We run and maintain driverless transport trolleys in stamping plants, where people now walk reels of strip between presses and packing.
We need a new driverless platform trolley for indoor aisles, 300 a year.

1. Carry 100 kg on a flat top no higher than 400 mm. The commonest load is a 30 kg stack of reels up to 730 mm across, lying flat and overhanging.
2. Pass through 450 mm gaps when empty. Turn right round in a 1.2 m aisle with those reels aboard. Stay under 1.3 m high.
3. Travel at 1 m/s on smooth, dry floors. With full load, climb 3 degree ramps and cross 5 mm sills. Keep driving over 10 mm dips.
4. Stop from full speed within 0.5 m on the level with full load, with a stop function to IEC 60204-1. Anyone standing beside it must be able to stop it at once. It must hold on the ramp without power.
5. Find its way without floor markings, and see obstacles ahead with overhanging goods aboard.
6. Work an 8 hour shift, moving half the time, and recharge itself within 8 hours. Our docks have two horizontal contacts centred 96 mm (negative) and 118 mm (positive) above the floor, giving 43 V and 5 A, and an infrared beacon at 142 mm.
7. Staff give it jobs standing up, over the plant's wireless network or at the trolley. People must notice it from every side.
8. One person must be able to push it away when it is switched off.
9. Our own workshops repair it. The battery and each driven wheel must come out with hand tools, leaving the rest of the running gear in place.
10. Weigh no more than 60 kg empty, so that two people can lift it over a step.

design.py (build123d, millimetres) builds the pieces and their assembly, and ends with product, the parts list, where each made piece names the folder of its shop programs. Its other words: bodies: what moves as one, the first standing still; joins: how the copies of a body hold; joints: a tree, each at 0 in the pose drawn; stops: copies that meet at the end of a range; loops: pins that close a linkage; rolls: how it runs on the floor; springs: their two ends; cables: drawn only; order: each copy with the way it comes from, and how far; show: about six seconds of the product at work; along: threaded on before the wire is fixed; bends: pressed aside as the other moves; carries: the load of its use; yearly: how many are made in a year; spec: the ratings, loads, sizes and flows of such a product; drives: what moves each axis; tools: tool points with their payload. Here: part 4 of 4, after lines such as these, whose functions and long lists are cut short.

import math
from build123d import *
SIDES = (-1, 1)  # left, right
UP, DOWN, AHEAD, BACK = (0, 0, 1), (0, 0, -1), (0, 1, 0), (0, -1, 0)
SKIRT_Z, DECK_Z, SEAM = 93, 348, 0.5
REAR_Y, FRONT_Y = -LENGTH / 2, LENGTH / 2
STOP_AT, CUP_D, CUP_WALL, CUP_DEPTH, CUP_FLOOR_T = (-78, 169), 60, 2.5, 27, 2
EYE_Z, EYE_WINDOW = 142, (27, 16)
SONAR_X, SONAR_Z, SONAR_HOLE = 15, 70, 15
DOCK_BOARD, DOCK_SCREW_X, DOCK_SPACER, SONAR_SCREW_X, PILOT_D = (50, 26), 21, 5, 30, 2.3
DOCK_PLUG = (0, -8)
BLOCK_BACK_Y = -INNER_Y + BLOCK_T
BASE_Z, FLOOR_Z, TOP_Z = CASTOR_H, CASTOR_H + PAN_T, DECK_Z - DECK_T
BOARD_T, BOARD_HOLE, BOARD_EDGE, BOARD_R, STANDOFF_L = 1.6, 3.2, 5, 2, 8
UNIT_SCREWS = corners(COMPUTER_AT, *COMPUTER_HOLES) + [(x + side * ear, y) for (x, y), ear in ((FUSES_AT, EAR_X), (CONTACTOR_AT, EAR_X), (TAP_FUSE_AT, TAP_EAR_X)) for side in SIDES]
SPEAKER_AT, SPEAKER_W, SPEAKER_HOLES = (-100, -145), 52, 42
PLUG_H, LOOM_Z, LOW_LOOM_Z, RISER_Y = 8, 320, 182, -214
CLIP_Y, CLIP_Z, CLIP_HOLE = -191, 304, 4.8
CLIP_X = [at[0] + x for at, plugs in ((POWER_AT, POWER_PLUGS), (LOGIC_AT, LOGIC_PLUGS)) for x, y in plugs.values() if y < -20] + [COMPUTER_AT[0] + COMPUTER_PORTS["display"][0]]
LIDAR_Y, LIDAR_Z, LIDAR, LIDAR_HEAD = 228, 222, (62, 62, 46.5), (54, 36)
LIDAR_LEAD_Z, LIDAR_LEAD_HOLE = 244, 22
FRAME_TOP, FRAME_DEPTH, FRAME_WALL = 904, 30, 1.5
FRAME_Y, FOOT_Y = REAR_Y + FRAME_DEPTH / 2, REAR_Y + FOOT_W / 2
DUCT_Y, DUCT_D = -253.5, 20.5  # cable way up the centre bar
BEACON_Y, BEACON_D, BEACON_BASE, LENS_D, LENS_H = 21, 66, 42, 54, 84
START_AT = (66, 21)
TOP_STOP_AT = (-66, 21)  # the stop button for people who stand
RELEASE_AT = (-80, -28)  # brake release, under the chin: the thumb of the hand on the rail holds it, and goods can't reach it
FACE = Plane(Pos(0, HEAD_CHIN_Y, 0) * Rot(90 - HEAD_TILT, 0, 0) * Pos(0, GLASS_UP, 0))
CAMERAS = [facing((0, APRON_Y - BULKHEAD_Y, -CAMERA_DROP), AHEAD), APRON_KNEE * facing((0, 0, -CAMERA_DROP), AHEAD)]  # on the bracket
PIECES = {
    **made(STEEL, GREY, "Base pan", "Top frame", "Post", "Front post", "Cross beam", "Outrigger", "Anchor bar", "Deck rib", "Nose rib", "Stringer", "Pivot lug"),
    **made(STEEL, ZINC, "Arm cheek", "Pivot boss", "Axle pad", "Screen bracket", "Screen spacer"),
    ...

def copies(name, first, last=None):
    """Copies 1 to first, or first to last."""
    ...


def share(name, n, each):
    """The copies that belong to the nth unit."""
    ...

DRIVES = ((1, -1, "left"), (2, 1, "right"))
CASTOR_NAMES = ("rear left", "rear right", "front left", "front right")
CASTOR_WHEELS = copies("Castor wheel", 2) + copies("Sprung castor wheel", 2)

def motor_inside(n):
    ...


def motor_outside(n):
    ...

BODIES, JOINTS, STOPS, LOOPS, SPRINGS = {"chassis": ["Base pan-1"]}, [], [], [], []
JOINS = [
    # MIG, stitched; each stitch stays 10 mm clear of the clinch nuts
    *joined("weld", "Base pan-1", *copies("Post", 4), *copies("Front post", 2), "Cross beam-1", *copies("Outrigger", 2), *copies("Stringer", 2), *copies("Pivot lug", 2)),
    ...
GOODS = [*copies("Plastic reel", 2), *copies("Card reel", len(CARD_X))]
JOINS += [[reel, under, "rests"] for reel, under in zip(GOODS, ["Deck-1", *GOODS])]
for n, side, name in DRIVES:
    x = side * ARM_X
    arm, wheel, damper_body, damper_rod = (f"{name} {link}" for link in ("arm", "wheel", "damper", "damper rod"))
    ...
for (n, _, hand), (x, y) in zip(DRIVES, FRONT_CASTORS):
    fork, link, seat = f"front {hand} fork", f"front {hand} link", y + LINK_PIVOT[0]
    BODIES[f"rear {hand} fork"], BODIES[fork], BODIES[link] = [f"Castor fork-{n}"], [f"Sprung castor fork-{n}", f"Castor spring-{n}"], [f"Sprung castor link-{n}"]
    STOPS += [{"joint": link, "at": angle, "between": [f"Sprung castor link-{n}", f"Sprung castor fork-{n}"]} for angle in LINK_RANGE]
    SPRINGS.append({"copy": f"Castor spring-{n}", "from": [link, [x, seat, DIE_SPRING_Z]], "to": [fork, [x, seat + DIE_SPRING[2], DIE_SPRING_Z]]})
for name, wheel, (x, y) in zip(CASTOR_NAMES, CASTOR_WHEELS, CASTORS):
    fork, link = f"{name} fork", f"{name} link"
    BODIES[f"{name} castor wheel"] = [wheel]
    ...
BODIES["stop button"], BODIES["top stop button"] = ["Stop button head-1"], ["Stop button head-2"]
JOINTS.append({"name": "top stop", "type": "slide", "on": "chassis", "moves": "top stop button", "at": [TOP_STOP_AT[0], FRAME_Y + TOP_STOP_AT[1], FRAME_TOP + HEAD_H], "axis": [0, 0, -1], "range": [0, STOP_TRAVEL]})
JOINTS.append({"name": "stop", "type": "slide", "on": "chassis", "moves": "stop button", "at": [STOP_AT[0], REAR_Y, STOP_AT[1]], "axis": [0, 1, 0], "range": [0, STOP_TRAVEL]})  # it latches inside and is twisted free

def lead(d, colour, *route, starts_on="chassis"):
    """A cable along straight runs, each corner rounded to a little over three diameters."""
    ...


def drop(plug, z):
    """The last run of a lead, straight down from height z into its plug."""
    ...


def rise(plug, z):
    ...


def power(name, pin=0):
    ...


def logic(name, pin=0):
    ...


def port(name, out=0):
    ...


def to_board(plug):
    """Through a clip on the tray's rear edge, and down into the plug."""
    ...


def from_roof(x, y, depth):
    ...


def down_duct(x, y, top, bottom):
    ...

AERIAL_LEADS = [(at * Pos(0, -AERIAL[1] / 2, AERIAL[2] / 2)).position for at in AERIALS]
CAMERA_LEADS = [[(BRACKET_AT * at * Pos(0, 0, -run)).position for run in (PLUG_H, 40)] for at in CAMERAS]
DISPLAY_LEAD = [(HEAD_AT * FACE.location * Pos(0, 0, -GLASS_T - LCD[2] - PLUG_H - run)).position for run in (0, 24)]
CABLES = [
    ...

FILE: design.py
    lead(4, "yellow", (STOP_AT[0], REAR_Y + CUP_DEPTH + 33, STOP_AT[1]), (STOP_AT[0], -190, STOP_AT[1]), (0, -190, 215), (power("stop")[0] - 6, RISER_Y, 255), (power("stop")[0], RISER_Y, 275), *to_board(power("stop"))),
    lead(4, "white", (0, BLOCK_BACK_Y + DOCK_SPACER + BOARD_T, EYE_Z + DOCK_PLUG[1]), (0, -220, EYE_Z + DOCK_PLUG[1]), (0, -220, 175),
         (logic("eye")[0], -224, 240), (logic("eye")[0], RISER_Y, 275), *to_board(logic("eye"))),
    lead(3, "white", (0, BLOCK_BACK_Y + PLUG_H, SONAR_Z), (0, -237, SONAR_Z), (0, -237, 112), (logic("sonar")[0], -237, 230), (logic("sonar")[0], RISER_Y, 275), *to_board(logic("sonar"))),
    lead(2, "black", (SPEAKER_AT[0] - 26, SPEAKER_AT[1], FLOOR_Z + 11), (-136, SPEAKER_AT[1], FLOOR_Z + 11), (-136, SPEAKER_AT[1], 314), (port("audio")[0], -120, 314), port("audio", 14), port("audio")),
    # sensors at the front
    lead(4, "blue", port("lidar"), port("lidar", 89), (3, 138, LIDAR_LEAD_Z), (3, LIDAR_Y - LIDAR[1] / 2 - PLUG_H, LIDAR_LEAD_Z)),
    lead(3, "red", *rise(power("lidar"), 324), (-12, 140, 324), (-3, 140, LIDAR_LEAD_Z), (-3, LIDAR_Y - LIDAR[1] / 2 - PLUG_H, LIDAR_LEAD_Z)),
    lead(4, "black", port("level camera"), port("level camera", 83), (port("level camera")[0], 128, CAMERA_LEADS[0][1].Z), *CAMERA_LEADS[0][::-1]),
    lead(4, "black", port("dipped camera"), port("dipped camera", 83), (-4, 130, 194), *CAMERA_LEADS[1][::-1]),
    # down the centre bar
    lead(3, "yellow", *from_roof(*TOP_STOP_AT, 33), (2, DUCT_Y + 2, FRAME_TOP + 36), *down_duct(5, -4, 18, 312), *drop(power("top stop"), 312)),
    lead(5, "black", *DISPLAY_LEAD, *down_duct(0, -4, 24, 310), (port("display")[0], RISER_Y, CLIP_Z), (port("display")[0], -130, CLIP_Z), port("display", 20), port("display")),
    *[lead(1.6, colour, *from_roof(side * 3, BEACON_Y, 14), *down_duct(side - 2.5, 3, 18, 315 + side), *to_board(logic("beacon", side * 1.25))) for side, colour in zip(SIDES, ("yellow", "black"))],
    *[lead(1.6, colour, *from_roof(START_AT[0] + side * 3, START_AT[1] - 3, 36), *down_duct(side + 2.5, 3, 18, 320 + side), (side + 2.5, -236, 320 + side), *to_board(logic("start", side * 1.25)))
      for side, colour in zip(SIDES, ("blue", "black"))],
    *[lead(1.6, colour, *rise((RELEASE_AT[0] + 3, FRAME_Y + RELEASE_AT[1] - side * 3, FRAME_TOP + 35), FRAME_TOP + 48 + side), (-52, DUCT_Y - 3, FRAME_TOP + 34 + side * 1.5),
           *down_duct(side - 6, -3, 25 + side, CLIP_Z), *to_board(power("release", side * 1.25))) for side, colour in zip(SIDES, ("black", "orange"))],
    *[lead(2, "black", *rise(foot, FRAME_TOP + 12), (side * 30, DUCT_Y, FRAME_TOP + 20), *down_duct(side * 6.5, 0.5, 18, 324), (port(f"{name} aerial")[0], RISER_Y, 324),
           (port(f"{name} aerial")[0], -130, 314), port(f"{name} aerial", 14), port(f"{name} aerial")) for (_, side, name), foot in zip(DRIVES, AERIAL_LEADS)],
]


# ---------------------------------------------------------------- order of assembly

def put(names, way=None, travel=40, **more):
    return {"put": [names] if isinstance(names, str) else names, **({"from": list(way), "travel": travel} if way else {}), **more}


def aside(name, *steps):
    return {"group": name, "steps": list(steps)}


def from_sides(name, each):
    return [put(share(name, n, each), (side, 0, 0)) for n, side, _ in DRIVES]


def flange_nuts(name, each):
    return [*[put(share(name, n, each), (-side, 0, 0)) for n, side, _ in DRIVES], put(copies(name, 2 * each + 1, 2 * each + 2), BACK)]


def drive_unit(n, side, name):
    out, inward = (side, 0, 0), (-side, 0, 0)
    return [
        aside(f"{name} swing arm", put(f"Axle pad-{n}"), put(share("Arm cheek", n, 2), UP), put(f"Pivot boss-{n}", out, 50),
              put(f"Pivot bush-{2 * n - 1}", inward), put(f"Pivot bush-{2 * n}", out)),
        put(f"@{name} swing arm", DOWN, 110), put(f"Pivot pin-{n}", out, 120), put(f"Pivot clip-{n}", DOWN),
        aside(f"{name} spring unit", put([f"Damper body-{n}", f"Damper rod-{n}", f"Bump stop-{n}"]), put(f"Spring-{n}", AHEAD, 130), put(f"Damper collar-{n}", AHEAD, 60)),
        put(f"@{name} spring unit", path=[[0, 0, 50], [side * 130, 0, 0]]),
        put(share("Long spacer", n, 2), UP), put(f"Anchor pin-{n}", out, 120), put(f"Eye clip-{n}", UP),
        put(share("Short spacer", n, 2), UP), put(f"Horn pin-{n}", out, 120), put(f"Eye clip-{n + 2}", UP),
        put(motor_inside(n) + motor_outside(n), DOWN, 120), put(f"Axle clamp-{n}", DOWN), put(share("Clamp screw", n, 4), DOWN),
        aside(f"{name} housing", put(f"{name.title()} wheel housing-1"), put(f"Short pillar-{n}", UP), put(f"Pillar screw-{n + 2}", DOWN, 80)),
        put(f"@{name} housing", path=[[0, 0, 32], [side * 130, 0, 0]]),
    ]


FACE_OUT = tuple(FACE.z_dir)
CAMERA_WAYS = [Plane(at).z_dir for at in CAMERAS]
ORDER = [
    # each pan goes to the press loose and bare, and takes all its clinch nuts there; those of the flanges over a horn anvil
    put("Base pan-1"), *flange_nuts("Base nut", 5), put(copies("Castor nut", 16), UP),
    put(copies("Battery tray nut", 4) + copies("Strap nut", 2) + copies("Driver nut", 4) + copies("Housing nut", 4), DOWN),
    aside("top", put("Top frame-1"), *flange_nuts("Top nut", 6), put(copies("Deck nut", 6), DOWN), put(["Anchor bar-1", *copies("Deck rib", 4), *copies("Nose rib", 2)], DOWN)),
    put(copies("Stringer", 2), UP, 80), put(copies("Pivot lug", 2), UP, 110), put(copies("Post", 4) + copies("Front post", 2), UP), put("Cross beam-1", UP, 250),
    put(copies("Outrigger", 2), UP), put("@top", UP),
    # the chassis is reamed and coated here, with its threads plugged; the rivet nuts follow, set from one side
    put(copies("Rivet nut", 8), AHEAD, 130), put(copies("Rivet nut", 9, 12), UP),
    *[put([f"Castor plate-{n}", f"Castor fork-{n}", f"Castor wheel-{n}"], DOWN) for n in (1, 2)],
    *[put([f"Castor spring-{n}", *[f"Sprung castor {part}-{n}" for part in ("plate", "fork", "link", "wheel")]], DOWN) for n in (1, 2)],
    # driven from below, with the fork swung out of the way of each
    *[put(copies("Castor screw", 16)[n - 1::2], path=[[0, 0, -10.5], [side * 12, 0, 0], [0, 0, -90]]) for n, side, _ in DRIVES],
    put(copies("Grommet", 2), UP), put(copies("Motor lead clip", 2), DOWN),

    put("Motor driver-1", path=[[0, 0, 40], [0, 130, 0]]), put(copies("Driver screw", 4), UP),
    put("Brake resistor-1", UP, 250), put(copies("Resistor screw", 2), UP),
    put("Speaker-1", UP, 250), put(copies("Speaker screw", 4), UP),
    aside("cradle", put("Battery tray-1"), put("Battery mat-1", UP, 170)), put("@cradle", path=[[0, 0, 10], [0, -400, 0]]), put(copies("Battery tray screw", 4), UP),
    *[step for drive in DRIVES for step in drive_unit(*drive)], put(copies("Housing screw", 8), UP),

    aside("shelf", put("Sensor shelf-1"), put("Bulkhead-1", UP)),
    aside("sensors", put("Sensor bracket-1"), put("Bracket grommet-1", BACK), put("Lidar-1", UP), put(copies("Lidar screw", 4), DOWN, 20),
          *[step for n, way in enumerate(CAMERA_WAYS, 1) for step in (put(f"Depth camera-{n}", tuple(way)), put(share("Camera screw", n, 2), tuple(-way), 20))],
          put("Lidar gasket-1", UP), put("@shelf", UP)),
    put("@sensors", path=[[0, 100, 0], [0, 0, -28], [0, 140, 0]]), put(copies("Bracket screw", 4) + copies("Shelf screw", 4), AHEAD, 130),

    put(copies("Pillar", 2), UP, 250), put(copies("Pillar screw", 2), DOWN, 15),
    aside("electronics", put("Electronics tray-1"), put(copies("Standoff", 8) + copies("Tray nut", len(UNIT_SCREWS)), DOWN), put(copies("Lead clip", len(CLIP_X)), UP),
          put(["Power board-1", "Interface board-1", "Computer-1", "Fuse block-1", "Contactor-1", "Precharge fuse-1"], UP), put(copies("Board screw", 8) + copies("Unit screw", len(UNIT_SCREWS)), UP, 60)),
    put("@electronics", UP, 100), put(copies("Pillar screw", 5, 8), UP),
    put("Battery-1", BACK, 400),
    aside("strap", put("Battery strap-1"), put("Strap pad-1", DOWN, 160)), put("@strap", path=[[0, -8, 0], [0, 0, 3], [0, -400, 0]]), put(copies("Strap screw", 2), UP),

    *[aside(f"strip {n}", put(f"Charging strip-{n}"), put(share("Strip stud", n, 2), BACK)) for n in (1, 2)],
    aside("contacts", put("Contact block-1"), put("@strip 1", BACK), put("@strip 2", BACK), put(copies("Strip nut", 4), AHEAD),
          put(copies("Ring terminal", 2), AHEAD), put(copies("Terminal nut", 2), AHEAD),
          put("Sonar-1", AHEAD), put(copies("Sonar screw", 2), AHEAD),
          put(copies("Dock board spacer", 2), AHEAD), put("Dock board-1", AHEAD), put(copies("Dock board screw", 2), AHEAD)),
    aside("rear", put("Rear panel-1"), put(copies("Hatch nut", 6), AHEAD), put("Stop cup-1", AHEAD), put("Stop cup floor-1", AHEAD), put(copies("Weld stud", 4), AHEAD),
          put("@contacts", AHEAD), put(copies("Block nut", 4), AHEAD), put("Infrared window-1", BACK),
          put("Stop button ring-1", BACK), put(["Stop button body-1", "Stop button head-1"], BACK, 70), put("Stop button nut-1", AHEAD),
          put(["Charge socket-1", "Release inlet-1", "Power button-1"], BACK, 50), put(["Charge socket nut-1", "Release inlet nut-1", "Power button nut-1"], AHEAD, 50), put("Gauge-1", BACK)),
    *from_sides("Rear panel washer", 2), put("@rear", BACK, 80), *from_sides("Rear panel screw", 2),
    aside("nose", put("Front cover-1"), put("Camera pane-1", BACK, 280)),
    put("@nose", AHEAD, 270), *from_sides("Front cover screw", 3), put(copies("Front cover screw", 7, 8), AHEAD),
    put("Front brow-1", AHEAD, 250), *from_sides("Brow screw", 2), put(copies("Brow screw", 5, 6), AHEAD),
    *from_sides("Side cover", 1), *from_sides("Side cover screw", 4),

    aside("end frame", put("Frame foot-1"), put(copies("Foot sleeve", 4), UP), *from_sides("Foot cap", 1), put([*copies("Upright", 2), "Centre bar-1"], UP),
          put("Top rail-1", UP), put(copies("Corner band", 2), UP), put(copies("Corner cheek", 4), UP), put("Conduit-1", UP, 600)),
    put("Foot plate-1", UP), put("@end frame", UP), put(copies("Frame screw", 4), UP, 50),
    aside("screen mount", put("Screen bracket-1"), put(copies("Screen nut", 2), UP), put(copies("Back nut", 4), BACK)),
    aside("screen", put("Screen shell-1"), put("Start button-1", UP, 50), put("Start button nut-1", path=[[0, 0, -40], [0, 60, 0]]),
          put("Stop button ring-2", UP), put(["Stop button body-2", "Stop button head-2"], UP, 70), put("Stop button nut-2", path=[[0, 0, -40], [0, 60, 0]]),
          put("Release button-1", DOWN, 50), put("Release button nut-1", path=[[0, 0, 33], [0, 100, 0]]),
          *[put(f"Aerial-{n}", path=[[-side * 3, 0, 0], [0, 70, 0]]) for n, side, _ in DRIVES],
          put("Display tape-1", BACK), put(["Display-1", "Display pane-1"], FACE_OUT), put("@screen mount", AHEAD, 90),
          put(["Beacon base-1", "Beacon lens-1", "Beacon reflector-1"], UP), put("Beacon nut-1", path=[[0, 0, -40], [0, 60, 0]])),
    put(copies("Screen spacer", 2), UP), put("@screen", UP), put(copies("Screen screw", 2), DOWN, 60), put("Screen back-1", AHEAD), put(copies("Back screw", 4), AHEAD),
    aside("hatch", put("Hatch-1"), put("Grip pocket-1", AHEAD)), put("@hatch", BACK, 60), put(copies("Hatch screw", 6), BACK),
    put("Deck-1", UP), put(copies("Deck screw", 6), UP),
    *[put(reel, UP) for reel in GOODS],
]


def swivels(angle):
    return {f"{name} swivel": angle for name in CASTOR_NAMES}


product = {
    "name": "Platform transport robot",
    "yearly": 300,
    "pieces": PIECES,
    "bodies": BODIES,
    "joins": JOINS,
    "joints": JOINTS,
    "stops": STOPS,
    "loops": LOOPS,
    "springs": SPRINGS,
    "bends": [[f"Bump stop-{n}", f"Damper body-{n}"] for n, _, _ in DRIVES],
    "drives": [{"joint": f"{name} wheel", "by": [f"Motor stator-{n}", f"Magnet ring-{n}"], "rated": 5, "peak": 10, "speed": 820, "brake": True} for n, _, name in DRIVES],
    "tools": [{"on": "Deck-1", "at": [0, 0, DECK_Z], "payload_kg": 100}],
    "rolls": {"along": [0, 1, 0], "wheels": [[f"{name} wheel", f"Tyre-{n}"] for n, _, name in DRIVES] + [[f"{name} castor", wheel] for name, wheel in zip(CASTOR_NAMES, CASTOR_WHEELS)]},
    "cables": CABLES,
    "order": ORDER,
    "show": [
        {"move": {"roll": 250}, "seconds": 0.9},
        {"move": {"roll": 350, "front left link": 6, "front right link": 6}, "seconds": 0.4, "steady": True},
        {"move": {"roll": 450, "front left link": 0, "front right link": 0}, "seconds": 0.4, "steady": True},
        {"move": {"roll": 550, "left suspension": 4.5}, "seconds": 0.4, "steady": True},
        {"move": {"roll": 650, "left suspension": 0, "right suspension": 4.5}, "seconds": 0.4, "steady": True},
        {"move": {"roll": 750, "right suspension": 0}, "seconds": 0.5},
        {"move": {"roll": 680, **swivels(180)}, "seconds": 0.8},
        {"move": {"roll": -70}, "seconds": 2},
        {"move": {"roll": 0, **swivels(360)}, "seconds": 0.8},
    ],
    "carries": [{"on": ["Deck-1"], "newtons": 1000}],
    "spec": {"grams": 43000, "volts": 38.4, "run_hours": 8},
}
